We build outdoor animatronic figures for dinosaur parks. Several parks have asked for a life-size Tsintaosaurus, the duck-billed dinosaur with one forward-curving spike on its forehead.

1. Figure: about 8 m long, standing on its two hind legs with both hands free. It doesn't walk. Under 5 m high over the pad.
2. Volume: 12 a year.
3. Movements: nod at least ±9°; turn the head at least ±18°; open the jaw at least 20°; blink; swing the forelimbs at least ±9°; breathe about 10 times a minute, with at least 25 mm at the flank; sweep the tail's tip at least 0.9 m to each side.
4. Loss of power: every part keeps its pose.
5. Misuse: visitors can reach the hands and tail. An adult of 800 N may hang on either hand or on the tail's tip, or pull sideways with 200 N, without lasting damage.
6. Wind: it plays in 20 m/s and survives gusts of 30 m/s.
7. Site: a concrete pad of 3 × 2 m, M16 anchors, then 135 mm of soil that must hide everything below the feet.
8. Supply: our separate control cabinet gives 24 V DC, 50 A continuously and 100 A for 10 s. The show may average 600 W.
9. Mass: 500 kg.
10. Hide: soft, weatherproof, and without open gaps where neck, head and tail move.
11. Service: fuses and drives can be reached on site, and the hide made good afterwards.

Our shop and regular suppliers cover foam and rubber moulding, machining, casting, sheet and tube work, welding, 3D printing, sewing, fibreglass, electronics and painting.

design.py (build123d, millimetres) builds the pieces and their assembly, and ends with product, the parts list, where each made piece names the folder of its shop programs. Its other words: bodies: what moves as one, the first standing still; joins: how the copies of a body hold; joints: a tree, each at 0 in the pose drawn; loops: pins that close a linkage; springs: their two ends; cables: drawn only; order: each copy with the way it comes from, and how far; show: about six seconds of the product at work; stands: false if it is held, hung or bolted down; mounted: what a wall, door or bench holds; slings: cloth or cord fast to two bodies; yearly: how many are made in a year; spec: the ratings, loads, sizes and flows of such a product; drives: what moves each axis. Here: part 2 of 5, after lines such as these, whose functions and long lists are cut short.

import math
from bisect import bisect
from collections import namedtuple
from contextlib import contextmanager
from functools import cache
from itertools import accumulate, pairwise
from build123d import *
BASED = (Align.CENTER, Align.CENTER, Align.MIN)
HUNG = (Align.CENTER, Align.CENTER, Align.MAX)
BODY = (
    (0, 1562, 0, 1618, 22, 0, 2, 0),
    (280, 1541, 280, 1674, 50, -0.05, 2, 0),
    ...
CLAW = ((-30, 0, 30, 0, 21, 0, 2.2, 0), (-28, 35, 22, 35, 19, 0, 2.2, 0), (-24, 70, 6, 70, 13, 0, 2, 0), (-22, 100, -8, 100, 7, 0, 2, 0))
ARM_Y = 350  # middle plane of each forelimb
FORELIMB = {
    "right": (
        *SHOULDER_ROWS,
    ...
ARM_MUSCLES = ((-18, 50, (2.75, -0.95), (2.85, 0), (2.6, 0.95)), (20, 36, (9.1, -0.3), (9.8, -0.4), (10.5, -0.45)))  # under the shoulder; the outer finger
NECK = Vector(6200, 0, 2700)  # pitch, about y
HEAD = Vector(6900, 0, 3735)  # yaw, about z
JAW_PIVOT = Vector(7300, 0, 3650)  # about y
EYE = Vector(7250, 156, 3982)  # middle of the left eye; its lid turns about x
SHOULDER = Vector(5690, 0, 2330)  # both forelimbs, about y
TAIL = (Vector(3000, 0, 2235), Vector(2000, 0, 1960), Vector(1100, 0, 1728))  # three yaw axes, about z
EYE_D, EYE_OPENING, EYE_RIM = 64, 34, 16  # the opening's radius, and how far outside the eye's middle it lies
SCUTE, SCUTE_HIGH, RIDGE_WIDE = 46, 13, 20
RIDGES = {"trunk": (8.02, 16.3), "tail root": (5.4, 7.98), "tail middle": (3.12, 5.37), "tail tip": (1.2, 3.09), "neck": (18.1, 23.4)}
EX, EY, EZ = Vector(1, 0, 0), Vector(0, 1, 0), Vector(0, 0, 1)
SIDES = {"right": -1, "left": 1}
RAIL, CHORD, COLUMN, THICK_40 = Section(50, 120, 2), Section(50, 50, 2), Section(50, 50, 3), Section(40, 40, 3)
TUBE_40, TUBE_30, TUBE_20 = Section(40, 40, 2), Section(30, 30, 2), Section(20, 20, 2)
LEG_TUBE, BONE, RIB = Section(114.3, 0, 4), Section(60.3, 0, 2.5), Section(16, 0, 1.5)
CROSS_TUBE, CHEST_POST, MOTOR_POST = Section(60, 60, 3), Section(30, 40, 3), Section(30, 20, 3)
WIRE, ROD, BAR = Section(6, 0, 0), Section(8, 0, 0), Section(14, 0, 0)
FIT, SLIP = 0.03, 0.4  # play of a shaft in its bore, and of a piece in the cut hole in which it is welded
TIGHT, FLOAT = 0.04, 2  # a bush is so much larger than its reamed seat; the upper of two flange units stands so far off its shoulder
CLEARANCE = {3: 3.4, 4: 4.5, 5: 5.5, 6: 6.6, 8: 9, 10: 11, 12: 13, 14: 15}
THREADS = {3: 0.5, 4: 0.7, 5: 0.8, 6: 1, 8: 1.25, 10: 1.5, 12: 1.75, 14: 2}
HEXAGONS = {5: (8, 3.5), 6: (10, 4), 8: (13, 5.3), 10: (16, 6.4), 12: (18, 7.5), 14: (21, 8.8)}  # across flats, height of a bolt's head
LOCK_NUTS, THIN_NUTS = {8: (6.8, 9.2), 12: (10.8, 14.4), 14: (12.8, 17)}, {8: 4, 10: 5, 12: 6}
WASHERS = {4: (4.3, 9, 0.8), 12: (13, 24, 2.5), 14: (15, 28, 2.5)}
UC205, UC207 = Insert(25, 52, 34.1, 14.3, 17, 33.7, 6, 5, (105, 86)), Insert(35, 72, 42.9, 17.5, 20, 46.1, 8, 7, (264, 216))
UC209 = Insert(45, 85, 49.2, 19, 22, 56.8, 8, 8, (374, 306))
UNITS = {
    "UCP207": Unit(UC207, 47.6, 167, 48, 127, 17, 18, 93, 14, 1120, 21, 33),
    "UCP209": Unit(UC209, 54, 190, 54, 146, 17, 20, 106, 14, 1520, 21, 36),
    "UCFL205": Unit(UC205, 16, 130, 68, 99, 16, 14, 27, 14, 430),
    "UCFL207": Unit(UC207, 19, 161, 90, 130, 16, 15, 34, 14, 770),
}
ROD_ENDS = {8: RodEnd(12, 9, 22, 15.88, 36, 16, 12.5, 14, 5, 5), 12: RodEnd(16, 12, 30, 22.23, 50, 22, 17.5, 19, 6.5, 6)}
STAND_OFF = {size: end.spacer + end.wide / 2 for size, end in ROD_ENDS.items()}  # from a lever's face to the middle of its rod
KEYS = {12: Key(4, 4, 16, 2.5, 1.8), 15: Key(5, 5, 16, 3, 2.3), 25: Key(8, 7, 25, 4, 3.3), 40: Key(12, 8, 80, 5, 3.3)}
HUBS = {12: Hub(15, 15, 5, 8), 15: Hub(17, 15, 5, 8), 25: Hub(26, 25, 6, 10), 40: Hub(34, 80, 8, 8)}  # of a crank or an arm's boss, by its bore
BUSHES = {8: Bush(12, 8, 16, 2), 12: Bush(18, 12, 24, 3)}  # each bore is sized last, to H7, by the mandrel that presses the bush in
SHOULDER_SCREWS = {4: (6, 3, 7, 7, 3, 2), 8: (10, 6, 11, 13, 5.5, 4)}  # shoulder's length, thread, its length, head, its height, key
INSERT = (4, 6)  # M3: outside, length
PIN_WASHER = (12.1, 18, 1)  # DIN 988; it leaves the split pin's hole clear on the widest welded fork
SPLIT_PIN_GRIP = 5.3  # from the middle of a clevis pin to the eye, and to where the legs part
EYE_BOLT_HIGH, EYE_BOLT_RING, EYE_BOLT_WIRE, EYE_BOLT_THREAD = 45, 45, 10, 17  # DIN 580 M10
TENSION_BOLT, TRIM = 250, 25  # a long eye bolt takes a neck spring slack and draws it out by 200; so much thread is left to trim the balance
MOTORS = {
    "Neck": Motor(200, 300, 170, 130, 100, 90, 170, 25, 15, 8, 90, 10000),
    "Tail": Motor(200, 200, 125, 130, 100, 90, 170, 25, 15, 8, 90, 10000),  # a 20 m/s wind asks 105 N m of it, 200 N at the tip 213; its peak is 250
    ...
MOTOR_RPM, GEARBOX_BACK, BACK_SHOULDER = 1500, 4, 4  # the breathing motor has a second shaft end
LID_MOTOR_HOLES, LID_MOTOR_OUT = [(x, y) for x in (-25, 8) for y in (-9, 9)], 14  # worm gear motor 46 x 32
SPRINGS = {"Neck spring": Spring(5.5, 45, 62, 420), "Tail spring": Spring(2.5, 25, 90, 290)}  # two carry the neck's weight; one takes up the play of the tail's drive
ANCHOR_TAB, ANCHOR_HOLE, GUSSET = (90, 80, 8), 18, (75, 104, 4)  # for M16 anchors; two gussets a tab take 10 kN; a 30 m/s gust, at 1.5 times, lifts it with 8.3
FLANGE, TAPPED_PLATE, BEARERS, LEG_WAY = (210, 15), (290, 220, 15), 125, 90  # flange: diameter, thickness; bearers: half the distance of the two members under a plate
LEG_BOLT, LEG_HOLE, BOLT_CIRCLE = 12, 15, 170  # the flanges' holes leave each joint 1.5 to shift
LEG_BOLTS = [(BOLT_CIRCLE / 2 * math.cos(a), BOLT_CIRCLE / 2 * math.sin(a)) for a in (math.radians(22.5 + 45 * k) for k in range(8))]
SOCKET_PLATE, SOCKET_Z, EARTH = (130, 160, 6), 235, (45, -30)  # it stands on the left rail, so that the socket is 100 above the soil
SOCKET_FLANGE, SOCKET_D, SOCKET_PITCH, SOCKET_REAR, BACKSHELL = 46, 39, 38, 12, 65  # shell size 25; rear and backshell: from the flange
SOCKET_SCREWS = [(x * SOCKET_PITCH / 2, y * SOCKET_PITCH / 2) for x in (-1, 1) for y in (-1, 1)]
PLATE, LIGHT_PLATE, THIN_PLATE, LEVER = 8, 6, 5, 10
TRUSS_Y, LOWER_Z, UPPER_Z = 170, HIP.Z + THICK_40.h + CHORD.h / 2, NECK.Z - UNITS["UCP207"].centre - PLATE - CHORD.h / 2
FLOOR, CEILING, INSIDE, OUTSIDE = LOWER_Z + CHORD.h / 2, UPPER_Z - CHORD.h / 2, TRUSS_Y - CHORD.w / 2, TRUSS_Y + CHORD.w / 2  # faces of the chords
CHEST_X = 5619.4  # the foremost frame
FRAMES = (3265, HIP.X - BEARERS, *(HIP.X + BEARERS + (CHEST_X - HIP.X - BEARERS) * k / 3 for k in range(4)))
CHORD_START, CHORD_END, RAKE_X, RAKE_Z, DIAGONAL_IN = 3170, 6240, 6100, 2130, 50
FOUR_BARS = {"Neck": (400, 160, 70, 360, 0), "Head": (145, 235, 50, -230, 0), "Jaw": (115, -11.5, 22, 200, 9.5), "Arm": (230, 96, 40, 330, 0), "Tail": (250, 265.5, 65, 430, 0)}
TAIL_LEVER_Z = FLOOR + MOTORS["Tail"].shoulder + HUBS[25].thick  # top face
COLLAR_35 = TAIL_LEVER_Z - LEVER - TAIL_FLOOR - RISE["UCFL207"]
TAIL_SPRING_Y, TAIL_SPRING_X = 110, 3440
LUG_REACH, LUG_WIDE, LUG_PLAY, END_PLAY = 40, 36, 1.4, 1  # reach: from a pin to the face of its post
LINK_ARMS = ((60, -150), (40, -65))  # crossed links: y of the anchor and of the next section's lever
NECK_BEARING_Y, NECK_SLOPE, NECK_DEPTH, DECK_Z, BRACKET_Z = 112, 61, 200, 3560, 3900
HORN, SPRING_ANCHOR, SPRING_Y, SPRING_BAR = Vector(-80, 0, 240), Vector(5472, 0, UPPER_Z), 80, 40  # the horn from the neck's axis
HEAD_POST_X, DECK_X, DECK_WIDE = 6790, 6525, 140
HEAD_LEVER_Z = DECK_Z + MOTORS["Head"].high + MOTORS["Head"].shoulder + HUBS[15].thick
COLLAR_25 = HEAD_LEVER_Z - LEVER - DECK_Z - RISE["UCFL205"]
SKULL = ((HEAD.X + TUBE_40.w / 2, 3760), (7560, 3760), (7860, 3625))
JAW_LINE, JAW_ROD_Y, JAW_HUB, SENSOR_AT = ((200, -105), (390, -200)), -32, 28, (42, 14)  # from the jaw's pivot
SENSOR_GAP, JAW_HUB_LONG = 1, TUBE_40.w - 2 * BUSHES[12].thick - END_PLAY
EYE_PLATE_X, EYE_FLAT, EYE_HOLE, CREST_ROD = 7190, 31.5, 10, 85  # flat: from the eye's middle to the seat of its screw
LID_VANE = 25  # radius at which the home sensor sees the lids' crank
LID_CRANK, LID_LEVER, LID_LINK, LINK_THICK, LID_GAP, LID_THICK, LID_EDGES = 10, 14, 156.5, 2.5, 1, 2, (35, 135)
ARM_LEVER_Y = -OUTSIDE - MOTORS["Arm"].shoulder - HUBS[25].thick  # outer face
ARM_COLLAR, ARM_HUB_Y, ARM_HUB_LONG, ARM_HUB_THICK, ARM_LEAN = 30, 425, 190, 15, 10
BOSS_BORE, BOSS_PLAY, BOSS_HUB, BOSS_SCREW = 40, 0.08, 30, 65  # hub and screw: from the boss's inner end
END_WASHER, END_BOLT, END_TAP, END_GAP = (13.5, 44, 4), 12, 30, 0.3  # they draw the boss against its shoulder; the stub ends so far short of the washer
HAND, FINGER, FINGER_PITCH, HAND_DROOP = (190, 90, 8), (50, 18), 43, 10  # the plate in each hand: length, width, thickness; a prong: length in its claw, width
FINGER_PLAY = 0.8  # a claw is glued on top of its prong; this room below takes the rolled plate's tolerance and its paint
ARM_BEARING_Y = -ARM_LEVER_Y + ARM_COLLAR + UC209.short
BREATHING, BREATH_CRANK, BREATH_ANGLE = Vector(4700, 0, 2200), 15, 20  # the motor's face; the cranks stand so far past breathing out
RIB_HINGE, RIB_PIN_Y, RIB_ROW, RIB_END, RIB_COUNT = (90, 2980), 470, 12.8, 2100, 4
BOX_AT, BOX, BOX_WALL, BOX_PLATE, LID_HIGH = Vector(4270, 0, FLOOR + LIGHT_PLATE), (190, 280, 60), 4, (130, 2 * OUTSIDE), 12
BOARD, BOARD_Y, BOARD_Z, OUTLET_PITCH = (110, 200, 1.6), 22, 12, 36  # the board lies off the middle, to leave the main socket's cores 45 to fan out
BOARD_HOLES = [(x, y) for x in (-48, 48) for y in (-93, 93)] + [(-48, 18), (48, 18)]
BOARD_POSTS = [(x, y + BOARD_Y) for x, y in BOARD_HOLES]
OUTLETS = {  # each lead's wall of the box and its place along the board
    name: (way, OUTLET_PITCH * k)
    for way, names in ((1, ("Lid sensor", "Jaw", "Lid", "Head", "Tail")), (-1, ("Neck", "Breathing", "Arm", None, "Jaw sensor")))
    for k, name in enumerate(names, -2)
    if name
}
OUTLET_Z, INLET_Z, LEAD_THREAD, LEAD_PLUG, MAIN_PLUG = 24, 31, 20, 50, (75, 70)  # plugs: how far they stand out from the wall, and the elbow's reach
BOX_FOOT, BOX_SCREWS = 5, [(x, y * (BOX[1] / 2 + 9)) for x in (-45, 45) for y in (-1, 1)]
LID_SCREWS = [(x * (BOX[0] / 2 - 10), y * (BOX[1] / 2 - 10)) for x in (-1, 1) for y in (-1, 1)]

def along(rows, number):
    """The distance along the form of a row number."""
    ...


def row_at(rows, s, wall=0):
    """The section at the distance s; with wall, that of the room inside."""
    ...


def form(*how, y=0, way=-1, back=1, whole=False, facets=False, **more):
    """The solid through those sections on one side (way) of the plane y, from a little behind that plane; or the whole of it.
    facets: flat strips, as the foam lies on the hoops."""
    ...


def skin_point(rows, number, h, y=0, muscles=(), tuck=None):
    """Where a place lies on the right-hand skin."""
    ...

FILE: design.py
@cache
def make_claw():
    with BuildPart() as claw:
        add(form(CLAW, 0, 3, 7, 8, dome=(0, 16), whole=True))
        with BuildSketch(Plane.XZ.rotated((0, -HAND_DROOP, 0))):  # for a prong of the hand plate, with a gable that prints without support
            half, deep = HAND[2] / 2 + 0.1, FINGER[0] + 1
            Polygon((-half - FINGER_PLAY, -10), (half, -10), (half, deep), (0, deep + 2 * half), (-half - FINGER_PLAY, deep), align=None)
        extrude(amount=FINGER[1] / 2 + 0.5, both=True, mode=Mode.SUBTRACT)
    return claw.part


def ridge(name):
    """The knobbed ridge of the back: a strip of foam, flat in x and y."""
    s0, s1 = (along(BODY, number) for number in RIDGES[name])
    count = round((s1 - s0) / SCUTE)
    top = lambda k, rise: Vector(*row_at(BODY, s0 + (s1 - s0) * k / count)[2:4]) + Vector(0, rise)
    with BuildPart() as strip:
        with BuildSketch():
            with BuildLine():
                for k in range(count):
                    ThreePointArc(top(k, SCUTE_HIGH - 8), top(k + 0.5, SCUTE_HIGH), top(k + 1, SCUTE_HIGH - 8))
                Polyline(top(0, SCUTE_HIGH - 8), *(top(k, -2) for k in range(count + 1)), top(count, SCUTE_HIGH - 8))
            make_face()
        extrude(amount=RIDGE_WIDE, dir=(0, 0, 1))
    return strip.part


def make_trunk_ridge():
    return ridge("trunk")


def make_tail_root_ridge():
    return ridge("tail root")


def make_tail_middle_ridge():
    return ridge("tail middle")


def make_tail_tip_ridge():
    return ridge("tail tip")


def make_neck_ridge():
    return ridge("neck")


def hand_end(side):
    """The face on which three claws stand, with z out of it; as if on the right."""
    x0, z0, x1, z1 = FORELIMB[side][-1][:4]
    return Location(Plane(((x0 + x1) / 2, -ARM_Y, (z0 + z1) / 2), x_dir=(x1 - x0, 0, z1 - z0), z_dir=(z1 - z0, 0, x0 - x1)))


def hand_plane(side):
    """The middle plane of the hand plate, with x along its prongs."""
    return Plane(hand_end(side) * Rot(0, -90 - HAND_DROOP, 0))


def claw_places(side):
    """Three claws at the end of the hand, and one on the short outer finger; as if on the right."""
    rows, end = FORELIMB[side], hand_end(side)
    root, tip = (skin_point(rows, number, -0.45, -ARM_Y, ARM_MUSCLES) for number in (10.05, 10.5))
    return [*(end * Pos(0, y, 0) for y in (-FINGER_PITCH, 0, FINGER_PITCH)), Location(Plane(root + Vector(0, -11, 0), x_dir=(root.Z - tip.Z, 0, tip.X - root.X), z_dir=tip - root))]


# ---------------------------------------------------------------- linkages
Linkage = namedtuple("Linkage", "pivot axis pin centre crank_pin")  # all in the plane of the rod


def polar(radius, angle):
    return Vector(radius * math.cos(math.radians(angle)), radius * math.sin(math.radians(angle)))


def meet(a, reach_a, b, reach_b, axis):
    """The point at these distances from a and b, left of the line from a to b as seen down the axis."""
    span = (b - a).length
    ahead = (reach_a**2 - reach_b**2 + span**2) / (2 * span)
    return a + (b - a) * (ahead / span) + axis.cross(b - a) * (math.sqrt(reach_a**2 - ahead**2) / span)


def four_bar(name, pivot, axis):
    """A crank that lies in line with both ends of its lever's swing."""
    lever, middle, crank, rod, pose = FOUR_BARS[name]
    plane = Plane(pivot, x_dir=EX, z_dir=axis)
    pin = plane.from_local_coords(polar(lever, middle + pose))
    centre = plane.from_local_coords(polar(math.sqrt(lever**2 - crank**2), middle) + polar(rod, middle + 90))
    return Linkage(pivot, axis, pin, centre, meet(centre, crank, pin, abs(rod), axis))


def at_z(point, z):
    return Vector(point.X, point.Y, z)


def xz(point, y=0):
    return Vector(point[0], y, point[1])


LINKAGES = {
    "Neck": four_bar("Neck", NECK, -EY),
    "Head": four_bar("Head", at_z(HEAD, HEAD_LEVER_Z + STAND_OFF[8]), EZ),
    "Jaw": four_bar("Jaw", JAW_PIVOT + EY * JAW_ROD_Y, -EY),
    "Arm": four_bar("Arm", SHOULDER + EY * (ARM_LEVER_Y - STAND_OFF[12]), -EY),
    "Tail": four_bar("Tail", at_z(TAIL[0], TAIL_LEVER_Z + STAND_OFF[12]), EZ),
}
ROD_SIZES = {"Neck": 12, "Tail": 12, "Arm": 12, "Head": 8, "Jaw": 8, "Breathing": 8}
CANS = {"Neck": -EX, "Tail": EX, "Arm": EX, "Head": -EY, "Jaw": EZ, "Breathing": EZ}  # where each motor lies from its gearbox


def motor_plane(name):
    """The gearbox's mounting face, with z along the shaft and the motor at -x."""
    if name == "Breathing":
        return Plane(BREATHING, x_dir=-CANS[name], z_dir=EX)
    link, motor = LINKAGES[name], MOTORS[name]
    return Plane(link.centre - link.axis * (STAND_OFF[ROD_SIZES[name]] + HUBS[motor.shaft].thick + motor.shoulder), x_dir=-CANS[name], z_dir=link.axis)


def motor_screws(name):
    half = MOTORS[name].pitch / 2
    return [(x, y) for x in (-half, half) for y in (-half, half)]


def lever_pin(name):
    lever, middle, _, _, pose = FOUR_BARS[name]
    return tuple(polar(lever, middle + pose))[:2]


def lid_pin(side):
    """The pin of a lid's lever, from the middle of its eye: the right lever stands up, the left one hangs down."""
    eye = EY * SIDES[side] * EYE.Y
    return meet(eye, LID_LEVER, EY * LID_CRANK, LID_LINK, EX) - eye


def bolt_pair(unit):
    return [(-UNITS[unit].pitch / 2, 0), (UNITS[unit].pitch / 2, 0)]


# ---------------------------------------------------------------- sawn, bent, cut and turned shapes
Cut = namedtuple("Cut", "section length start end")  # the two mitres in degrees
Bent = namedtuple("Bent", "section corners radii")
CUTS, BENDS = {}, {}  # by piece; the layout below works them out from the places where each one fits


def profile(section):
    with BuildSketch() as face:
        for inset, mode in ((0, Mode.ADD), (section.wall, Mode.SUBTRACT))[: 1 + bool(section.wall)]:
            if section.h:
                RectangleRounded(section.w - 2 * inset, section.h - 2 * inset, 2 * section.wall - inset, mode=mode)
            else:
                Circle(section.w / 2 - inset, mode=mode)
    return face.sketch


def sawn(name):
    section, length, start, end = CUTS[name]
    with BuildPart() as tube:
        with BuildSketch(Plane.YZ.offset(-section.w)):
            add(profile(section))
        extrude(amount=length + 2 * section.w)
        split(bisect_by=Plane((0, 0, 0), z_dir=polar(1, -start)), keep=Keep.TOP)
        split(bisect_by=Plane((length, 0, 0), z_dir=polar(1, -end)), keep=Keep.BOTTOM)
    return tube.part


def set_back(a, b, c):
    """How far before the corner b a bend of radius 1 begins."""
    return math.tan(math.radians((b - a).get_angle(c - b)) / 2)


def easy_bends(section, corners):
    """The widest bends that leave a straight between them, so that a hoop follows the skin; a sharp corner is bent tight."""
    room = lambda a, b, c: min((b - a).length, (c - b).length) / 2 - section.w
    triples = zip(corners, corners[1:], corners[2:])
    radii = [min(room(*t) / set_back(*t), 600 if set_back(*t) < 0.55 else 2 * section.w) for t in triples]
    return [10 * int(r / 10) if r >= 20 else 2 * section.w for r in radii]


def bend_plane(name):
    """Where a bent piece starts: z along it, x toward its first bend."""
    a, b, c = BENDS[name].corners[:3]
    return Plane(a, x_dir=(b - a).cross(c - b).cross(b - a), z_dir=b - a)


def bent(name):
    section, corners, radii = BENDS[name]
    with BuildPart() as piece:
        with BuildLine() as path:
            here = corners[0]
            for a, b, c, radius in zip(corners, corners[1:], corners[2:], radii):
                back = radius * set_back(a, b, c)
                straight = Line(here, b - (b - a).normalized() * back)
                here = b + (c - b).normalized() * back
                TangentArc(straight @ 1, here, tangent=b - a)
            Line(here, corners[-1])
        with BuildSketch(bend_plane(name)):
            add(profile(section))
        sweep(path=path.wire())
    return piece.part


def lobes(*chains):
    """The outline round chains of circles (x, y, radius), each joined to the next by its tangents."""
    with BuildSketch() as face:
        for chain in chains:
            for x, y, radius in chain:
                with Locations((x, y)):
                    Circle(radius)
            for (x0, y0, r0), (x1, y1, r1) in pairwise(chain):
                way, spread = math.degrees(math.atan2(y1 - y0, x1 - x0)), math.degrees(math.acos((r0 - r1) / math.hypot(x1 - x0, y1 - y0)))
                a, b = Vector(x0, y0), Vector(x1, y1)
                Polygon(a + polar(r0, way - spread), b + polar(r1, way - spread), b + polar(r1, way + spread), a + polar(r0, way + spread), align=None)
    return face.sketch


def outline(*corners, radius=3):
    with BuildSketch() as face:
        Polygon(*corners, align=None)
        fillet(face.vertices(), radius)
    return face.sketch


def oblong(x0, y0, x1, y1, radius=3):
    return outline((x0, y0), (x1, y0), (x1, y1), (x0, y1), radius=radius)


def plate(shape, thickness, *holes):
    """A cut plate; holes: a diameter and its places."""
    with BuildPart() as piece:
        extrude(shape, amount=thickness, dir=(0, 0, 1))
        for diameter, places in holes:
            with Locations(*places):
                Hole(diameter / 2)
    return piece.part


def spun(*points):
    """A turned piece through the points (radius, z)."""
    with BuildPart() as piece:
        with BuildSketch(Plane.XZ):
            Polygon(*points, align=None)
        revolve(axis=Axis.Z)
    return piece.part


# ---------------------------------------------------------------- bought parts
def hexagon(flats, high):
    with BuildPart() as piece:
        with BuildSketch():
            RegularPolygon(flats / 2, 6, major_radius=False)
        extrude(amount=high)
    return piece.part


def shank(d, length):
    tip = min(0.6, 0.12 * d)
    return spun((0, 0), (0, -length), (d / 2 - tip, -length), (d / 2, tip - length), (d / 2, 0))


def hex_bolt(d, length):
    with BuildPart() as piece:
        add(hexagon(*HEXAGONS[d]))
        add(shank(d, length))
    return piece.part


def keyed_head(solids, key, top, deep):
    with BuildPart() as piece:
        add(solids)
        with BuildSketch(Plane.XY.offset(top)):
            RegularPolygon(key / 2, 6, major_radius=False)
        extrude(amount=-deep, mode=Mode.SUBTRACT)
    return piece.part


def cap_screw(d, length):
    head, key = {3: (5.5, 2.5), 4: (7, 3)}[d]
    return keyed_head([shank(d, length), spun((0, 0), (head / 2, 0), (head / 2, 0.9 * d), (0.45 * head, d), (0, d))], key, d, 0.55 * d)


def button_screw(d, length):
    return keyed_head([shank(d, length), spun((0, 0), (2.85, 0), (2.85, 0.25), (2.3, 1), (1.2, 1.65), (0, 1.65))], 2, 1.65, 1.04)


def set_screw(d, length):
    return keyed_head([shank(d, length)], d / 2, 0, 0.5 * d)


def shoulder_screw(d):
    long, thread, threaded, head, high, key = SHOULDER_SCREWS[d]
    body = spun((0, 0), (d / 2 - FIT / 2, 0), (d / 2 - FIT / 2, long), (head / 2, long), (head / 2, long + high), (0, long + high))
    return keyed_head([body, shank(thread, threaded)], key, long + high, high / 2)


def thin_nut(d):
    with BuildPart() as piece:
        add(hexagon(HEXAGONS[d][0], THIN_NUTS[d]))
        Hole(d / 2)
    return piece.part


def make_nut_m10():
    with BuildPart() as piece:
        add(hexagon(HEXAGONS[10][0], 8.4))
        Hole(5)
    return piece.part


def lock_nut(d):
    flats, (tapped, high) = HEXAGONS[d][0], LOCK_NUTS[d]
    with BuildPart() as piece:
        add(hexagon(flats, tapped))
        with Locations((0, 0, tapped)):
            Cone(0.47 * flats, 0.4 * flats, high - tapped, align=BASED)
        Hole(d / 2)
    return piece.part


def washer(d):
    return sleeve(*WASHERS[d])


def make_end_washer():
    return sleeve(*END_WASHER)


def make_pin_washer():
    return sleeve(*PIN_WASHER)


def key(shaft):
    with BuildPart() as piece:
        Box(KEYS[shaft].long, KEYS[shaft].wide, KEYS[shaft].high, align=BASED)
        chamfer(piece.edges().filter_by(Axis.X), 0.2)
    return piece.part


def bush(bore):
    outer, long, flange, thick = BUSHES[bore]
    outer += TIGHT
    return spun((bore / 2, thick), (bore / 2, thick - long), (outer / 2 - 0.4, thick - long), (outer / 2, thick - long + 0.4), (outer / 2, 0), (flange / 2, 0), (flange / 2, thick))


def clevis_pin(length):
    with BuildPart() as piece:
        add(spun((0, -length), (4.8, -length), (6 - FIT, 3 - length), (6 - FIT, 0), (10, 0), (10, 2.4), (8.4, 4), (0, 4)))
        with Locations((0, 0, 5.5 - length)):
            Cylinder(1.6, 24, rotation=(90, 0, 0), mode=Mode.SUBTRACT)
    return piece.part


def make_lid_insert():
    return spun((1.5, 0), (1.5, -INSERT[1]), (INSERT[0] / 2, -INSERT[1]), (INSERT[0] / 2, 0))


def make_split_pin():
    """3.2 x 20: half-round wire, driven home and spread by 60 degrees behind a pin of 12."""
    d, length, wide, high, longer, through, turn = 2.8, 20, 5.6, 6.4, 3.2, 2 * SPLIT_PIN_GRIP, math.radians(60)
    gap = 0.01 * d
    r, h = (wide - d) / 2 + gap, high - wide / 2
    foot_r = (h * h + gap * gap - r * r) / (2 * (r - gap))
    x, z = (foot_r + gap) * r / (foot_r + r), foot_r * h / (foot_r + r)
    with BuildPart() as piece:
        for side, leg_long in ((1, length + longer), (-1, length)):
            with BuildSketch() as section:
                Circle(d / 2)
                with Locations((side * (gap - d), 0)):
                    Rectangle(2 * d, 2 * d, mode=Mode.SUBTRACT)
            knee, tail = (side * (gap + d - d * math.cos(turn)), -through - d * math.sin(turn)), leg_long - through - d * turn
            with BuildLine(Plane.XZ) as leg:
                Line((side * gap, 0), (side * gap, -through))
                TangentArc((side * gap, -through), knee, tangent=(0, -1))
                Line(knee, (knee[0] + side * tail * math.sin(turn), knee[1] - tail * math.cos(turn)))
            sweep(section.sketch, path=leg.line)
        with BuildLine(Plane.XZ) as eye:
            foot = TangentArc((-gap, 0), (-x, z), tangent=(0, 1))
            bow = TangentArc((-x, z), (x, z), tangent=foot % 1)
            TangentArc((x, z), (gap, 0), tangent=bow % 1)
        sweep(section.sketch, path=eye.line)
    return piece.part


def ring_bolt(length):
    with BuildPart() as piece:
        add(shank(10, length))
        add(spun((0, 0), (12.5, 0), (12.5, 3.6), (2.8, 8), (0, 8)))
        with Locations((0, 0, EYE_BOLT_HIGH - EYE_BOLT_RING / 2 + 0.01)):
            Torus((EYE_BOLT_RING - EYE_BOLT_WIRE) / 2, EYE_BOLT_WIRE / 2, rotation=(90, 0, 0))
    return piece.part


def make_eye_bolt():
    return ring_bolt(EYE_BOLT_THREAD)


def make_tension_bolt():
    return ring_bolt(TENSION_BOLT)


def rod_end(size):
    end = ROD_ENDS[size]
    with BuildPart() as piece:
        Cylinder(end.head / 2, end.eye, rotation=(90, 0, 0))
        fillet(piece.edges().filter_by(GeomType.CIRCLE), 0.15 * end.eye)
        with Locations((0, 0, -end.reach)):
            Cylinder(end.neck / 2, end.reach - (end.ball + end.head) / 4, align=BASED)
            add(hexagon(end.flats, end.hexagon))
            Cylinder(size / 2, end.tapped, align=BASED, mode=Mode.SUBTRACT)
        with Locations((0, end.eye / 2, 0), (0, -end.eye / 2, 0)):
            Cylinder(0.35 * end.ball + 0.15 * end.head, 0.1 * end.eye, rotation=(90, 0, 0), mode=Mode.SUBTRACT)
        Sphere(end.ball / 2 + FIT, mode=Mode.SUBTRACT)
    return piece.part


def rod_end_ball(size):
    end = ROD_ENDS[size]
    with BuildPart() as piece:
        Sphere(end.ball / 2)
        Box(end.ball, end.wide, end.ball, mode=Mode.INTERSECT)
        Cylinder(size / 2, end.wide, rotation=(90, 0, 0), mode=Mode.SUBTRACT)
    return piece.part


def housing(name):
    """A pillow block's shaft lies along y, a flange unit's along z."""
    unit, ring = UNITS[name], UNITS[name].insert
    with BuildPart() as piece:
        if unit.body:
            hub = unit.top - unit.centre
            with BuildSketch():
                RectangleRounded(unit.length, unit.width, 0.3 * unit.width)
            extrude(amount=unit.foot)
            fillet(piece.edges().group_by(Axis.Z)[-1], 2)
            with BuildSketch(Plane.XZ):
                with Locations((0, unit.centre)):
                    Circle(hub)
                Polygon((-1.12 * hub, unit.foot / 2), (1.12 * hub, unit.foot / 2), (hub, unit.centre), (-hub, unit.centre), align=None)
            extrude(amount=unit.body / 2, both=True)
            with Locations(Pos(0, 0, unit.centre) * Rot(0, 40, 0)):  # grease nipple
                Cylinder(3.5, hub + 3, align=BASED)
                Cylinder(2.2, hub + 7, align=BASED)
            with Locations((0, 0, unit.centre)):
                Sphere(ring.ball / 2 + 0.2, mode=Mode.SUBTRACT)
            with Locations((0, unit.body / 2, unit.centre)):
                Box(ring.wide + 0.6, unit.body, ring.ball + 0.4, mode=Mode.SUBTRACT)  # the insert goes in here, on edge
            Box(1.7 * hub, unit.width - 14, 0.6 * unit.foot, mode=Mode.SUBTRACT)
            with BuildSketch():
                with Locations(*bolt_pair(name)):
                    SlotOverall(unit.slot, unit.hole)
            extrude(amount=unit.foot, mode=Mode.SUBTRACT)
        else:
            ear = (unit.length - unit.pitch) / 2
            extrude(lobes([(-unit.pitch / 2, 0, ear), (0, 0, unit.width / 2), (unit.pitch / 2, 0, ear)]), amount=unit.foot)
            fillet(piece.edges().group_by(Axis.Z)[-1], 1.5)
            with Locations((0, 0, unit.foot)):
                Cone(unit.width / 2 - 2, 0.46 * unit.width, unit.top - unit.foot, align=BASED)
            with Locations(Pos(0, 0, (unit.foot + unit.top) / 2 + 1) * Rot(0, 0, -50) * Rot(0, 90, 0)):  # grease nipple
                Cylinder(3.5, unit.width / 2 + 4, align=BASED)
                Cylinder(2.2, unit.width / 2 + 8, align=BASED)
            with Locations((0, 0, unit.centre)):
                Sphere(ring.ball / 2 + 0.05, mode=Mode.SUBTRACT)
            Box(ring.ball + 0.1, ring.wide + 0.6, unit.centre, align=BASED, mode=Mode.SUBTRACT)  # the insert goes in here, on edge
            Cylinder(0.43 * unit.width, 0.7 * unit.foot, mode=Mode.SUBTRACT)
            with Locations(*bolt_pair(name)):
                Hole(unit.hole / 2)
    return piece.part


def insert_place(name):
    return Location((0, 0, UNITS[name].centre), (90 * bool(UNITS[name].body), 0, 0))


def outer_ring(name):
    ring = UNITS[name].insert
    with BuildPart() as piece, Locations(insert_place(name)):
        Sphere(ring.ball / 2)
        Cylinder(ring.ball, ring.wide, mode=Mode.INTERSECT)
        Cylinder(ring.rim / 2 + 0.05, ring.wide, mode=Mode.SUBTRACT)
        with Locations((0, 0, -ring.wide / 2), (0, 0, ring.wide / 2)):
            Cylinder(0.2 * ring.rim + 0.3 * ring.ball, 2.4, mode=Mode.SUBTRACT)  # the seals lie a little deep
    return piece.part


def grub_places(name):
    """Two grub screws at the inner ring's long end hold the shaft: on its axis, with z along each screw."""
    ring = UNITS[name].insert
    return [insert_place(name) * Pos(0, 0, ring.long - ring.short - ring.end) * Rot(0, 0, turn) * Rot(0, 90, 0) for turn in ((30, 150) if UNITS[name].body else (-60, 60))]


def grub_screw(name):
    return set_screw(UNITS[name].insert.grub, UNITS[name].insert.grub - 1)


def inner_ring(name):
    ring = UNITS[name].insert
    with BuildPart() as piece:
        with Locations(insert_place(name) * Pos(0, 0, -ring.short)):
            Cylinder(ring.rim / 2, ring.long, align=BASED)
            Cylinder(ring.bore / 2, ring.long, align=BASED, mode=Mode.SUBTRACT)
        chamfer(piece.edges().filter_by(GeomType.CIRCLE), 0.6)
        with Locations(*grub_places(name)):
            Cylinder(ring.grub / 2, ring.rim / 2, align=BASED, mode=Mode.SUBTRACT)
    return piece.part


def lead_outlet(name):
    """Where the cable leaves a gearmotor, in the motor's coordinates."""
    motor = MOTORS[name]
    return Vector(-motor.box / 2 - motor.long - 10, (motor.can - motor.box) / 2, -motor.high / 2)


def gearmotor(name):
    motor, outlet = MOTORS[name], lead_outlet(name)
    r, half = motor.can / 2, motor.box / 2
    can = spun((0, 0), (r + 1, 0), (r + 1, 14), (r - 1, 14), (r - 1, motor.long - 24), (r, motor.long - 24), (r, motor.long - 6), (r - 6, motor.long), (7, motor.long), (7, motor.long + 10), (0, motor.long + 10))
    with BuildPart() as piece:
        extrude(oblong(-half, -half, half, half, motor.screw), amount=-motor.high)
        with Locations(Location((-half, outlet.Y, outlet.Z), (0, -90, 0))):
            add(can)
        Hole(motor.shaft / 2 + 2.55, motor.high - GEARBOX_BACK * (name != "Breathing"))
        with Locations(*((x, y, z) for x, y in motor_screws(name) for z in (0, -motor.high))):
            Cylinder(motor.screw / 2, 5 * motor.screw, mode=Mode.SUBTRACT)  # tapped from both faces
    return piece.part

def motor_shaft(name):
    motor, seat = MOTORS[name], KEYS[MOTORS[name].shaft]
    ends = [Pos(0, 0, motor.shoulder)] + [Pos(0, 0, -motor.high - BACK_SHOULDER) * Rot(0, 180, 0)] * (name == "Breathing")
    r, back = (motor.shaft - FIT) / 2, ends[-1].position.Z if name == "Breathing" else GEARBOX_BACK + 0.1 - motor.high
    with BuildPart() as piece:
        add(spun((0, back), (r + 2.5, back), (r + 2.5, motor.shoulder), (0, motor.shoulder)))
        with Locations(*ends):
            add(spun((0, 0), (r, 0), (r, seat.long - 0.8), (r - 0.8, seat.long), (0, seat.long)))
            with Locations((motor.shaft - seat.sunk, 0, 0)):
                Box(motor.shaft, seat.wide, seat.long, align=BASED, mode=Mode.SUBTRACT)
    return piece.part


def make_lid_gearmotor():
    with BuildPart() as piece:
        extrude(oblong(-31.5, -16, 14.5, 16), amount=-25)
        Cylinder(5, 0.8, align=BASED)
        with Locations(Location((-31.5, 0, -12.5), (0, -90, 0))):
            Cylinder(12.2, 31, align=BASED)
            Cylinder(4.9, 33.4, align=BASED)
            with Locations((0, 8, 31), (0, -8, 31)):
                Box(2.8, 0.5, 8, align=BASED)  # solder tags
        Hole(3.05)
        with Locations(*LID_MOTOR_HOLES):
            Cylinder(1.5, 5, align=HUNG, mode=Mode.SUBTRACT)
    return piece.part


def make_lid_motor_shaft():
    with BuildPart() as piece:
        with Locations((0, 0, LID_MOTOR_OUT)):
            Cylinder(3 - FIT / 2, LID_MOTOR_OUT + 25, align=HUNG)
            with Locations((5.5, 0, 0)):
                Box(6, 6, 11, align=HUNG, mode=Mode.SUBTRACT)
    return piece.part


def make_eye():
    with BuildPart() as piece:
        Sphere(EYE_D / 2)
        split(bisect_by=Plane.XY.offset(-EYE_FLAT))
        with Locations((0, 0, -EYE_FLAT)):
            Cylinder(2, EYE_HOLE, align=BASED, mode=Mode.SUBTRACT)
    return piece.part


def make_eye_screw():
    return cap_screw(4, 35)


def make_jaw_sensor():
    return spun((0, 0), (4, 0), (4, 40), (2.5, 40), (2.5, 45), (0, 45))


def make_lid_sensor():
    return make_jaw_sensor()


def flange_socket(*rear):
    """19 poles, with a square flange and a thread for the plug's locking ring; rear: the points (radius, z) behind the flange."""
    with BuildPart() as piece:
        extrude(centred((SOCKET_FLANGE, SOCKET_FLANGE), 4), amount=3)
        add(spun(*rear, (SOCKET_D / 2 - 0.2, 0), (20, 0), (20, 22), (17, 22), (17, 8), (0, 8)))
        with Locations((0, 17, 8)):
            Box(3, 3, 14, align=BASED)  # the key that clocks the plug
        with Locations(*SOCKET_SCREWS):
            Hole(CLEARANCE[3] / 2)
    return piece.part


def make_socket():
    """A sealed backshell covers the terminals, and its gland grips the cable."""
    return flange_socket((0, -BACKSHELL), (13, -BACKSHELL), (16, 4 - BACKSHELL), (16, 20 - BACKSHELL), (SOCKET_D / 2 - 0.2, 26 - BACKSHELL))


def make_main_socket():
    return flange_socket((0, -SOCKET_REAR), (SOCKET_D / 2 - 0.2, -SOCKET_REAR))


def make_main_plug():
    """Locking ring, elbow backshell and gland; the cable leaves toward +x."""
    out, reach = MAIN_PLUG
    with BuildPart() as piece:
        add(spun((0, 22), (20, 22), (20, 9), (24, 9), (24, 34), (18, 38), (18, out + 14), (14, out + 18), (0, out + 18)))
        with Locations(Location((0, 0, out), (0, 90, 0))):
            add(spun((0, 0), (14, 0), (14, reach - 24), (16, reach - 24), (16, reach - 4), (13, reach), (0, reach)))
    return piece.part


def make_lead_socket():
    r = LEAD_THREAD / 2
    with BuildPart() as piece:
        add(hexagon(24, 3))
        add(spun((0, -8), (r, -8), (r, 15), (r - 2, 15), (r - 2, 5), (0, 5)))
        with Locations((0, r - 2, 5)):
            Box(2, 2, 10, align=BASED)  # the key that clocks the plug
    return piece.part


def make_lead_plug():
    r = LEAD_THREAD / 2
    return spun((0, 15), (r, 15), (r, 5), (r + 2.5, 5), (r + 2.5, 20), (r, 22), (r, LEAD_PLUG - 12), (r - 3, LEAD_PLUG), (0, LEAD_PLUG))


def make_earth_lug():
    with BuildPart() as piece:
        extrude(lobes([(0, 0, 6), (13, 0, 2.4)]), amount=1)
        Hole(3.2)
        with Locations(Location((13, 0, 3.35), (0, 90, 0))):
            Cylinder(3.3, 13.5, align=BASED)
    return piece.part


def outlet_place(name):
    """On the junction box, with z out of its wall."""
    way, y = OUTLETS[name]
    return Location((way * BOX[0] / 2, BOARD_Y + y, OUTLET_Z), (0, 90 * way, 0))


INLET = Location((0, -BOX[1] / 2, INLET_Z), (90, 0, 0))


def box_shell(high):
    x, y = BOX[0] / 2, BOX[1] / 2
    with BuildPart() as piece:
        extrude(oblong(-x, -y, x, y, 8), amount=high)
        with BuildSketch(Plane.XY.offset(BOX_WALL)):
            RectangleRounded(BOX[0] - 2 * BOX_WALL, BOX[1] - 2 * BOX_WALL, 4)
            with Locations(*LID_SCREWS):
                Circle(8, mode=Mode.SUBTRACT)
        extrude(amount=high, mode=Mode.SUBTRACT)
    return piece.part


def make_junction_box():
    with BuildPart() as piece:
        add(box_shell(BOX[2]))
        with Locations(*BOARD_POSTS):
            Cylinder(4, BOARD_Z, align=BASED)
        with BuildSketch(), Locations(*((x, math.copysign(BOX[1] / 2 + 7, y)) for x, y in BOX_SCREWS)):
            RectangleRounded(16, 20, 3)  # feet, outside the gasket
        extrude(amount=BOX_FOOT)
        for d, places, top in ((3, BOARD_POSTS, BOARD_Z), (4, LID_SCREWS, BOX[2]), (CLEARANCE[4], BOX_SCREWS, BOX_FOOT)):
            with Locations(*((x, y, top) for x, y in places)):
                Cylinder(d / 2, 3 * d, align=HUNG, mode=Mode.SUBTRACT)
        for d, places in ((LEAD_THREAD, map(outlet_place, OUTLETS)), (SOCKET_D, [INLET]), (3, (INLET * Pos(*p, 0) for p in SOCKET_SCREWS))):
            with Locations(*places):
                Cylinder(d / 2, BOX_WALL, align=HUNG, mode=Mode.SUBTRACT)
    return piece.part


def make_junction_box_lid():
    with BuildPart() as piece:
        add(box_shell(LID_HIGH))
        with Locations(*LID_SCREWS):
            Hole(CLEARANCE[4] / 2)
    return piece.part


def make_arm_gearmotor():
    return gearmotor("Arm")


def make_arm_motor_shaft():
    return motor_shaft("Arm")


def make_bolt_m12x30():
    return hex_bolt(12, 30)


def make_bolt_m12x40():
    return hex_bolt(12, 40)


def make_bolt_m12x50():
    return hex_bolt(12, 50)


def make_bolt_m12x70():
    return hex_bolt(12, 70)


def make_bolt_m14x45():
    return hex_bolt(14, 45)


def make_bolt_m14x50():
    return hex_bolt(14, 50)


def make_bolt_m5x16():
    return hex_bolt(5, 16)


def make_bolt_m6x16():
    return hex_bolt(6, 16)


def make_bolt_m6x8():
    return hex_bolt(6, 8)


def make_bolt_m8x20():
    return hex_bolt(8, 20)


def make_bolt_m8x30():
    return hex_bolt(8, 30)


def make_bolt_m8x35():
    return hex_bolt(8, 35)


def make_bolt_m8x40():
    return hex_bolt(8, 40)


def make_bolt_m8x55():
    return hex_bolt(8, 55)


def make_breathing_gearmotor():
    return gearmotor("Breathing")


def make_breathing_motor_shaft():
    return motor_shaft("Breathing")


def make_bush_12():
    return bush(12)


def make_bush_8():
    return bush(8)


def make_button_screw_m3x8():
    return button_screw(3, 8)


def make_cap_screw_m3x8():
    return cap_screw(3, 8)


def make_cap_screw_m4x10():
    return cap_screw(4, 10)


def make_cap_screw_m4x20():
    return cap_screw(4, 20)


def make_clevis_pin_12x40():
    return clevis_pin(40)


def make_clevis_pin_12x60():
    return clevis_pin(60)


def make_head_gearmotor():
    return gearmotor("Head")


def make_head_motor_shaft():
    return motor_shaft("Head")


def make_jaw_gearmotor():
    return gearmotor("Jaw")


def make_jaw_motor_shaft():
    return motor_shaft("Jaw")


def make_key_12x8x80():
    return key(BOSS_BORE)


def make_key_4x4x16():
    return key(12)


def make_key_5x5x16():
    return key(15)


def make_key_8x7x25():
    return key(25)


def make_lock_nut_m12():
    return lock_nut(12)


def make_lock_nut_m14():
    return lock_nut(14)


def make_lock_nut_m8():
    return lock_nut(8)


def make_neck_gearmotor():
    return gearmotor("Neck")


def make_neck_motor_shaft():
    return motor_shaft("Neck")


def make_rod_end_ball_m12():
    return rod_end_ball(12)


def make_rod_end_ball_m8():
    return rod_end_ball(8)


def make_rod_end_m12():
    return rod_end(12)


def make_rod_end_m8():
    return rod_end(8)


def make_sensor_nut():
    return thin_nut(8)


def make_set_screw_m3x6():
    return set_screw(3, 6)


def make_set_screw_m5x8():
    return set_screw(5, 8)


def make_set_screw_m6x10():
    return set_screw(6, 10)


def make_set_screw_m8x8():
    return set_screw(8, 8)


def make_shoulder_screw_4():
    return shoulder_screw(4)


def make_shoulder_screw_8():
    return shoulder_screw(8)


def make_tail_gearmotor():
    return gearmotor("Tail")


def make_tail_motor_shaft():
    return motor_shaft("Tail")


def make_thin_nut_m10():
    return thin_nut(10)


def make_thin_nut_m12():
    return thin_nut(12)


def make_thin_nut_m8():
    return thin_nut(8)


def make_threaded_rod_m12x268():
    return shank(12, 268)


def make_threaded_rod_m12x298():
    return shank(12, 298)


def make_threaded_rod_m12x368():
    return shank(12, 368)


def make_threaded_rod_m12x844():
    return shank(12, 844)


def make_threaded_rod_m12x960():
    return shank(12, 960)


def make_threaded_rod_m8x154():
    return shank(8, 154)


def make_threaded_rod_m8x184():
    return shank(8, 184)


def make_threaded_rod_m8x438():
    return shank(8, 438)


def make_ucfl205_grub_screw():
    return grub_screw("UCFL205")


def make_ucfl205_housing():
    return housing("UCFL205")


def make_ucfl205_inner_ring():
    return inner_ring("UCFL205")


def make_ucfl205_outer_ring():
    return outer_ring("UCFL205")


def make_ucfl207_grub_screw():
    return grub_screw("UCFL207")


def make_ucfl207_housing():
    return housing("UCFL207")


def make_ucfl207_inner_ring():
    return inner_ring("UCFL207")


def make_ucfl207_outer_ring():
    return outer_ring("UCFL207")


def make_ucp207_grub_screw():
    return grub_screw("UCP207")


def make_ucp207_housing():
    return housing("UCP207")


def make_ucp207_inner_ring():
    return inner_ring("UCP207")


def make_ucp207_outer_ring():
    return outer_ring("UCP207")


def make_ucp209_grub_screw():
    return grub_screw("UCP209")


def make_ucp209_housing():
    return housing("UCP209")


def make_ucp209_inner_ring():
    return inner_ring("UCP209")


def make_ucp209_outer_ring():
    return outer_ring("UCP209")


def make_washer_m12():
    return washer(12)


def make_washer_m14():
    return washer(14)


def make_washer_m4():
    return washer(4)


# ---------------------------------------------------------------- plates
ORIGIN = [(0, 0)]
SPIGOTS = {45: 40, 35: 30, 25: 20}  # of a stub axle, by its bearing


def centred(size, radius=3):
    return oblong(-size[0] / 2, -size[1] / 2, size[0] / 2, size[1] / 2, radius)


def motor_holes(name, x=0, y=0):
    """Room for the shaft and the four screws."""
    return (MOTORS[name].shaft + 8, [(x, y)]), (CLEARANCE[MOTORS[name].screw], [(x + a, y + b) for a, b in motor_screws(name)])


def unit_holes(name):
    """A flange unit's two bolts and the room for its shaft."""
    return (CLEARANCE[UNITS[name].bolt], bolt_pair(name)), (UNITS[name].insert.bore + 15, ORIGIN)


def make_base_cap():
    """It shuts the end of a buried rail."""
    return plate(centred((RAIL.w - RAIL.wall, RAIL.h - RAIL.wall)), RAIL.wall)


def make_anchor_tab():
    return plate(centred(ANCHOR_TAB), ANCHOR_TAB[2], (ANCHOR_HOLE, ORIGIN))


def make_anchor_gusset():
    out, high, thick = GUSSET
    return plate(outline((0, 0), (out, 0), (out, 10), (10, high), (0, high), radius=1), thick)


def make_tapped_plate():
    """Under each foot and at each hip; tapped M12."""
    return plate(centred(TAPPED_PLATE, 10), TAPPED_PLATE[2], (LEG_BOLT, LEG_BOLTS), (LEG_WAY, ORIGIN))


def make_leg_flange():
    return plate(lobes([(0, 0, FLANGE[0] / 2)]), FLANGE[1], (LEG_HOLE, LEG_BOLTS), (LEG_WAY, ORIGIN))


def make_socket_plate():
    foot = RAIL.h - SOCKET_Z
    return plate(oblong(-SOCKET_PLATE[0] / 2, foot, SOCKET_PLATE[0] / 2, foot + SOCKET_PLATE[1]), SOCKET_PLATE[2], (SOCKET_D, ORIGIN), (3, SOCKET_SCREWS), (6, [EARTH]))


def make_tail_bearing_plate():
    """For a UCFL207; the lower one also anchors the first tail link."""
    side = [(-90, 45), (0, 88), (CHORD_START - TAIL[0].X, OUTSIDE), (FRAMES[0] - TUBE_30.w / 2 - TAIL[0].X, OUTSIDE)]
    shape = outline(*((x, -y) for x, y in side), *side[::-1], radius=10)
    return plate(shape, PLATE, *unit_holes("UCFL207"), (CLEARANCE[12], [(0, LINK_ARMS[0][0])]), (90, [(185, -55), (185, 55)]))


def make_tail_motor_plate():
    half = MOTORS["Tail"].pitch / 2 + 15
    return plate(oblong(-half, -half, half, -INSIDE - LINKAGES["Tail"].centre.Y), PLATE, *motor_holes("Tail"))


def make_spring_tab():
    return plate(oblong(-20, -20, 20, OUTSIDE - TAIL_SPRING_Y), LEVER, (10, ORIGIN))


def make_tail_lever():
    pin, eye = lever_pin("Tail"), (0, TAIL_SPRING_Y)
    return plate(lobes([(*pin, 20), (0, 0, 42), (*eye, 18)]), LEVER, (SPIGOTS[35] + SLIP, ORIGIN), (CLEARANCE[12], [pin]), (10, [eye]))


def make_large_stub_plate():
    return plate(centred((60, 60)), LEVER, (SPIGOTS[35] + SLIP, ORIGIN))


def make_small_stub_plate():
    return plate(centred((50, 50)), LEVER, (SPIGOTS[25] + SLIP, ORIGIN))


def lug(thickness, bore, arm=0):
    """A lug of a tail hinge, with its post at +x; arm: y of a link's bolt."""
    with BuildSketch() as shape:
        add(lobes([(0, 0, LUG_WIDE / 2), *[(0, arm, LUG_WIDE / 2 - 1)] * bool(arm)]))
        Rectangle(LUG_REACH, LUG_WIDE, align=(Align.MIN, Align.CENTER))
        if arm > 2 * LUG_REACH:  # a long arm has a gusset, which is welded along the side of the post
            side, far = (THICK_40.w + SLIP / 2) / 2, LUG_REACH + THICK_40.w - 2 * THICK_40.wall
            Polygon((0, 0), (LUG_REACH, 0), (LUG_REACH, side), (far, side), (far, side + 12), (LUG_WIDE / 2 - 4, arm + 4), (0, arm), align=None)
    return plate(shape.sketch, thickness, (bore, ORIGIN), *[(CLEARANCE[12], [(0, arm)])] * bool(arm))


def make_fork_lug():
    return lug(PLATE, 12)


def make_anchor_lug():
    return lug(PLATE, 12, LINK_ARMS[1][0])


def make_hinge_lug():
    return lug(LEVER, BUSHES[12].outer)


def make_middle_lever_lug():
    return lug(LEVER, BUSHES[12].outer, -LINK_ARMS[0][1])


def make_tip_lever_lug():
    return lug(LEVER, BUSHES[12].outer, -LINK_ARMS[1][1])


def make_bearing_shelf():
    """For a UCP207."""
    edge = OUTSIDE - NECK_BEARING_Y
    return plate(outline((-88, -28), (88, -28), (88, 28), (CHORD_END - NECK.X, edge), (-88, edge)), PLATE, (CLEARANCE[14], bolt_pair("UCP207")))


def spring_line():
    """From the anchor toward the horn of the neck."""
    return (NECK + HORN - SPRING_ANCHOR).normalized()


def make_neck_cheek():
    """Two of them make the neck's forked lever and carry the spring yoke."""
    pin, horn, way = lever_pin("Neck"), (HORN.X, HORN.Z), spring_line()
    with BuildSketch() as shape:
        add(lobes([(*pin, 20), (0, 0, 52), (*horn, 32), (*pin, 20)]))
        RectangleRounded(COLUMN.w + SLIP / 2, COLUMN.h + SLIP / 2, 5, rotation=NECK_SLOPE, mode=Mode.SUBTRACT)
        with Locations(horn):
            Rectangle(LEVER + SLIP, SPRING_BAR + SLIP, rotation=math.degrees(math.atan2(way.Z, way.X)), mode=Mode.SUBTRACT)
    return plate(shape.sketch, THIN_PLATE, (CLEARANCE[12], [pin]))


def make_spring_yoke():
    return plate(centred((2 * SPRING_Y + 40, SPRING_BAR)), LEVER, (10, [(-SPRING_Y, 0), (SPRING_Y, 0)]))


def make_spring_anchor():
    return plate(centred((2 * INSIDE, SPRING_BAR)), LEVER, (CLEARANCE[10], [(-SPRING_Y, 0), (SPRING_Y, 0)]))


def make_neck_motor_plate():
    """It stands between the two cross members of the chest, and passes behind the arms' shaft."""
    centre = LINKAGES["Neck"].centre
    back, front = CHEST_X - TUBE_30.w / 2 - centre.X, CHEST_X + TUBE_30.w / 2 - centre.X
    low, high = LOWER_Z + TUBE_30.h / 2 - centre.Z, UPPER_Z - TUBE_30.h / 2 - centre.Z
    with BuildSketch() as shape:
        add(outline((back, low), (front, low), (front + 8, -120), (68, -68), (68, 68), (front, high), (back, high)))
        with Locations((50, 0)):
            SlotCenterToCenter(100, MOTORS["Neck"].shaft + 8, mode=Mode.SUBTRACT)  # the gearmotor slides in from the front
    return plate(shape.sketch, PLATE, motor_holes("Neck")[1])


def make_neck_deck():
    """It carries the head's gearmotor and the lower UCFL205."""
    centre = LINKAGES["Head"].centre - HEAD
    screws = [(centre.X + x, centre.Y + y) for x, y in motor_screws("Head")]
    bolts, shaft = unit_holes("UCFL205")
    return plate(oblong(DECK_X - HEAD.X, -DECK_WIDE / 2, 45, DECK_WIDE / 2, 20), LIGHT_PLATE, (bolts[0], [p[::-1] for p in bolts[1]]), shaft, (CLEARANCE[6], screws))


def make_head_bracket():
    side = [(HEAD_POST_X - HEAD.X - 28, 28), (-25, DECK_WIDE / 2), (40, DECK_WIDE / 2)]
    bolts, shaft = unit_holes("UCFL205")
    return plate(outline(*((x, -y) for x, y in side), *side[::-1], radius=10), LIGHT_PLATE, (bolts[0], [p[::-1] for p in bolts[1]]), shaft)


def make_head_lever():
    pin = lever_pin("Head")
    return plate(lobes([(0, 0, 33), (*pin, 15)]), LEVER, (SPIGOTS[25] + SLIP, ORIGIN), (CLEARANCE[8], [pin]))


def make_jaw_hanger():
    top = SKULL[0][1] + 10 - JAW_PIVOT.Z
    return plate(outline((-18, -18), (55, -18), (55, 25), (30, top), (-18, top), radius=8), THIN_PLATE, (12, ORIGIN), (CLEARANCE[8], [SENSOR_AT]))


def make_jaw_plate():
    pin = lever_pin("Jaw")
    return plate(lobes([(*pin, 13), (0, 0, 22), (*JAW_LINE[0], 12), (*JAW_LINE[1], 10)]), THIN_PLATE, (JAW_HUB + SLIP, ORIGIN), (CLEARANCE[8], [pin]))


def make_jaw_motor_plate():
    return plate(oblong(-38, SKULL[0][1] + TUBE_40.h / 2 - LINKAGES["Jaw"].centre.Z, 38, 38), LIGHT_PLATE, *motor_holes("Jaw"))


def make_eye_plate():
    """It stands on the skull's beam, with the lids' motor and home sensor behind it. One reamed hole at each end centres both eye and lid."""
    foot, top = SKULL[0][1] + TUBE_40.h / 2 - EYE.Z, LID_VANE + 12
    side = [(16, foot), (16, -6), (EYE.Y + 8, -6), (EYE.Y + 8, 6), (16, 6), (16, top)]
    screws = [(y, x) for x, y in LID_MOTOR_HOLES]
    return plate(outline(*side, *((-x, y) for x, y in side[::-1])), THIN_PLATE, (11, ORIGIN), (CLEARANCE[3], screws), (4, [(-EYE.Y, 0), (EYE.Y, 0)]), (8, [(0, LID_VANE)]))


def make_lid_link():
    return plate(lobes([(0, 0, 4.5), (8, 0, 3), (LID_LINK - 8, 0, 3), (LID_LINK, 0, 4.5)]), LINK_THICK, (4.1, [(0, 0), (LID_LINK, 0)]))


def make_lid_crank():
    """Its vane stands before the home sensor while the eyes are open."""
    with BuildPart() as piece:
        add(plate(lobes([(0, -LID_VANE, 5), (0, 0, 8), (-LID_CRANK, 0, 5)]), LIGHT_PLATE, (6, ORIGIN), (3, [(-LID_CRANK, 0)])))
        with Locations(Location((0, 0, LIGHT_PLATE / 2), (0, 90, 0))):
            Cylinder(1.5, 9, align=BASED, mode=Mode.SUBTRACT)  # set screw, on the shaft's flat
    return piece.part


def make_arm_bearing_plate():
    """For a UCP209."""
    return plate(oblong(-100, -31, 100, ARM_BEARING_Y - TRUSS_Y + TUBE_30.w / 2), PLATE, (CLEARANCE[14], bolt_pair("UCP209")))


def make_arm_motor_plate():
    half = MOTORS["Arm"].pitch / 2 + 15
    return plate(oblong(-half, -half, half, UPPER_Z + 15 - LINKAGES["Arm"].centre.Z), PLATE, *motor_holes("Arm"))


def make_arm_lever():
    """It bows forward, clear of the bearing plate."""
    pin, knee = lever_pin("Arm"), polar(105, FOUR_BARS["Arm"][1] - 8)
    return plate(lobes([(0, 0, 46), (knee.X, knee.Y, 31), (*pin, 20)]), LEVER, (SPIGOTS[45] + SLIP, ORIGIN), (CLEARANCE[12], [pin]))


def make_arm_stub_plate():
    return plate(centred((CROSS_TUBE.w + 10, CROSS_TUBE.h + 10)), LEVER, (SPIGOTS[45] + SLIP, ORIGIN))


def make_hand_plate():
    """Its stem is welded along both edges in the end of the bone, and a prong goes into each of the three claws; the claws' feet are at x = 0."""
    (long, wide, thick), (reach, finger), stem = HAND, FINGER, round(BONE.w / 2 - BONE.wall - 0.5, 1)
    side = [(-long - 30, stem), (-long, stem), (-long, BONE.w / 2 + 5), (-wide, wide / 2), (-45, FINGER_PITCH + finger / 2), (reach, FINGER_PITCH + finger / 2)]
    side += [(reach, FINGER_PITCH - finger / 2), (-25, FINGER_PITCH - finger / 2), (-25, finger / 2), (reach, finger / 2)]
    return plate(outline(*((x, -y) for x, y in side), *side[::-1], radius=0.3), thick)


def make_rib_bracket():
    y = RIB_HINGE[0]
    return plate(lobes([(-y, 0, 16), (0, 0, 24), (y, 0, 16)]), LIGHT_PLATE, (BUSHES[8].outer, [(-y, 0), (y, 0)]))


def make_breathing_motor_plate():
    return plate(oblong(-38, LOWER_Z + TUBE_30.h / 2 - BREATHING.Z, 38, 38), LIGHT_PLATE, *motor_holes("Breathing"))


def make_rib_lug():
    """It laps the last straight of a rib; the lowest stringer is welded through it, and shares the rod's push among all ribs."""
    a, b = (p - Vector(RIB_PIN_Y, BREATHING.Z) for p in (rib_stringers()[-1], rib_corners()[-1] - Vector(7, 0)))
    shape = lobes([(0, 0, 14), (a.X, a.Y, 20), (b.X, b.Y, 11), (0, 0, 14)], [(0, 0, 14), ((a.X + b.X) / 2 - 10, (a.Y + b.Y) / 2, 16)])
    return plate(shape, THIN_PLATE, (CLEARANCE[8], ORIGIN), (RIB.w + SLIP, [(a.X, a.Y)]))


def make_box_plate():
    return plate(centred(BOX_PLATE), LIGHT_PLATE, (4, BOX_SCREWS), (90, ORIGIN))


def make_fuse_board():
    return plate(centred(BOARD), BOARD[2], (3.2, BOARD_HOLES))


# ---------------------------------------------------------------- cranks, axles and spacers
def keyed(blank, bore, screw_z):
    """A hub with its keyway and set screw at +x."""
    hub, seat = HUBS[bore], KEYS[bore]
    with BuildPart() as piece:
        add(blank)
        Box(bore / 2 + seat.hub, seat.wide, hub.thick, align=(Align.MIN, Align.CENTER, Align.MIN), mode=Mode.SUBTRACT)
        with Locations(Location((0, 0, screw_z), (0, 90, 0))):
            Cylinder(hub.screw / 2, hub.radius + 1, align=BASED, mode=Mode.SUBTRACT)
    return piece.part


def crank(name):
    """A reamed hub, and an arm to -x that is tapped for the rod's bolt."""
    bore, reach, pin = MOTORS[name].shaft, FOUR_BARS[name][2] if name in FOUR_BARS else BREATH_CRANK, ROD_SIZES[name]
    hub = HUBS[bore]
    with BuildPart() as blank:
        extrude(lobes([(0, 0, hub.radius), (-reach, 0, 1.4 * pin)]), amount=hub.thick, dir=(0, 0, 1))
        with Locations(Rot(180, 0, 0)):
            CounterSinkHole(bore / 2, bore / 2 + 0.5, counter_sink_angle=90)  # lead-in
        with Locations((-reach, 0)):
            Hole(pin / 2)
    return keyed(blank.part, bore, hub.thick / 2)


def make_neck_crank():
    return crank("Neck")


def make_tail_crank():
    return crank("Tail")


def make_arm_crank():
    return crank("Arm")


def make_head_crank():
    return crank("Head")


def make_jaw_crank():
    return crank("Jaw")


def make_breathing_crank():
    return crank("Breathing")


def make_arm_boss():
    return keyed(seat_ring(BOSS_BORE, 2 * HUBS[BOSS_BORE].radius, HUBS[BOSS_BORE].thick), BOSS_BORE, BOSS_SCREW)


def make_arm_hub():
    """It joins the boss to the bone."""
    return plate(lobes([(0, 0, 46), (-ARM_HUB_LONG, 0, 25)]), ARM_HUB_THICK, (2 * HUBS[BOSS_BORE].radius + SLIP, ORIGIN))


# A stub axle's steps, from the plate that it is welded into to its free end: diameter and length
ARM_SEAT = ARM_HUB_Y - BOSS_HUB + ARM_LEVER_Y - ARM_COLLAR
STUBS = {
    "Large stub": ((SPIGOTS[35], LEVER), (42, COLLAR_35), (UC207.bore - FIT, UC207.long)),
    "Small stub": ((SPIGOTS[25], LEVER), (32, COLLAR_25), (UC205.bore - FIT, UC205.long)),
    "Arm stub": ((SPIGOTS[45], LEVER), (52, ARM_COLLAR), (UC209.bore - FIT, ARM_SEAT), (BOSS_BORE - BOSS_PLAY, HUBS[BOSS_BORE].thick - END_GAP)),
}
LEAD_IN = 0.5
SPACERS = {  # bore, outside, length
    "Large spacer": (12.2, 18, ROD_ENDS[12].spacer),
    "Fork spacer": (12.2, 18, (TUBE_40.w - ROD_ENDS[12].wide) / 2),
    "Small spacer": (8.2, 12, ROD_ENDS[8].spacer),
    "Jaw spacer": (8.2, 12, -JAW_ROD_Y - (ROD_ENDS[8].wide + THIN_PLATE) / 2),
    "Lid sleeve": (4.1, 6, round(EYE.X - EYE_FLAT - EYE_PLATE_X - THIN_PLATE - 2 * WASHERS[4][2], 1)),
}


def stub_profile(name):
    """(radius, z) from the spigot's end to the free end; z is 0 on the plate. Each step ends in a chamfer."""
    (spigot, deep), *steps = STUBS[name]
    points, z = [(spigot / 2 - LEAD_IN, -deep), (spigot / 2, LEAD_IN - deep), (spigot / 2, 0)], 0
    for d, length in steps:
        points += [(d / 2, z), (d / 2, z + length - LEAD_IN), (d / 2 - LEAD_IN, z + length)]
        z += length
    return points


def stub(name):
    points = stub_profile(name)
    return spun((0, points[0][1]), *points, (0, points[-1][1]))


def make_large_stub():
    return stub("Large stub")


def make_small_stub():
    return stub("Small stub")


def make_arm_stub():
    seat = KEYS[BOSS_BORE]
    with BuildPart() as piece:
        add(stub("Arm stub"))
        with BuildSketch(Plane.YZ.offset(BOSS_BORE / 2 - seat.sunk)):
            with Locations((0, ARM_COLLAR + ARM_SEAT + seat.long / 2 + seat.wide / 2)):
                SlotOverall(seat.long + 3 * seat.wide, seat.wide, rotation=90)  # keyway, open at the end
        extrude(amount=10, mode=Mode.SUBTRACT)
        with Locations((0, 0, stub_profile("Arm stub")[-1][1])):
            Hole(END_BOLT / 2, END_TAP + 2 * THREADS[END_BOLT])
    return piece.part


def sleeve(bore, outer, length):
    return spun((bore / 2, 0), (outer / 2, 0), (outer / 2, length), (bore / 2, length))


def make_large_spacer():
    return sleeve(*SPACERS["Large spacer"])


def make_fork_spacer():
    return sleeve(*SPACERS["Fork spacer"])


def make_small_spacer():
    return sleeve(*SPACERS["Small spacer"])


def make_jaw_spacer():
    return sleeve(*SPACERS["Jaw spacer"])


def make_lid_sleeve():
    return sleeve(*SPACERS["Lid sleeve"])


def seat_ring(bore, outer, long):
    """A sleeve with a lead-in at each end of its bore."""
    r = bore / 2
    return spun((r, 0.5), (r + 0.5, 0), (outer / 2, 0), (outer / 2, long), (r + 0.5, long), (r, long - 0.5))


def make_jaw_hub():
    return seat_ring(BUSHES[12].outer, JAW_HUB, JAW_HUB_LONG)


RIB_BAR_LONG = FRAMES[4] - FRAMES[3] - TUBE_20.w - 2 * (LIGHT_PLATE + BUSHES[8].thick + END_PLAY)
RIB_BAR_TAP = 14


def make_rib_bar():
    """The hinge of a breathing panel, tapped M6 at both ends."""
    with BuildPart() as piece:
        Cylinder(BAR.w / 2, RIB_BAR_LONG, align=BASED)
        with Locations(Pos(0, 0, RIB_BAR_LONG), Rot(180, 0, 0)):
            Hole(3, RIB_BAR_TAP + 3)
    return piece.part


FITTED = {}  # each spring's length between its two hooks, from the layout


def spring(name):
    (thick, outer, *_), length = SPRINGS[name], FITTED[name]
    r = (outer - thick) / 2
    with BuildPart() as piece:
        with BuildLine(Plane.XZ) as path:
            Line((r, outer), (r, r))
            ThreePointArc((r, r), (0, 0), (-r, r))
        with BuildSketch(Plane((r, 0, outer))):
            Circle(0.48 * thick)
        sweep(path=path.wire())
        split(bisect_by=Plane.XY)
        mirror(about=Plane.XY.offset(length / 2))
        with Locations((0, 0, outer - thick)):
            add(sleeve(outer - 2 * thick, outer, length - 4 * r))
    return piece.part
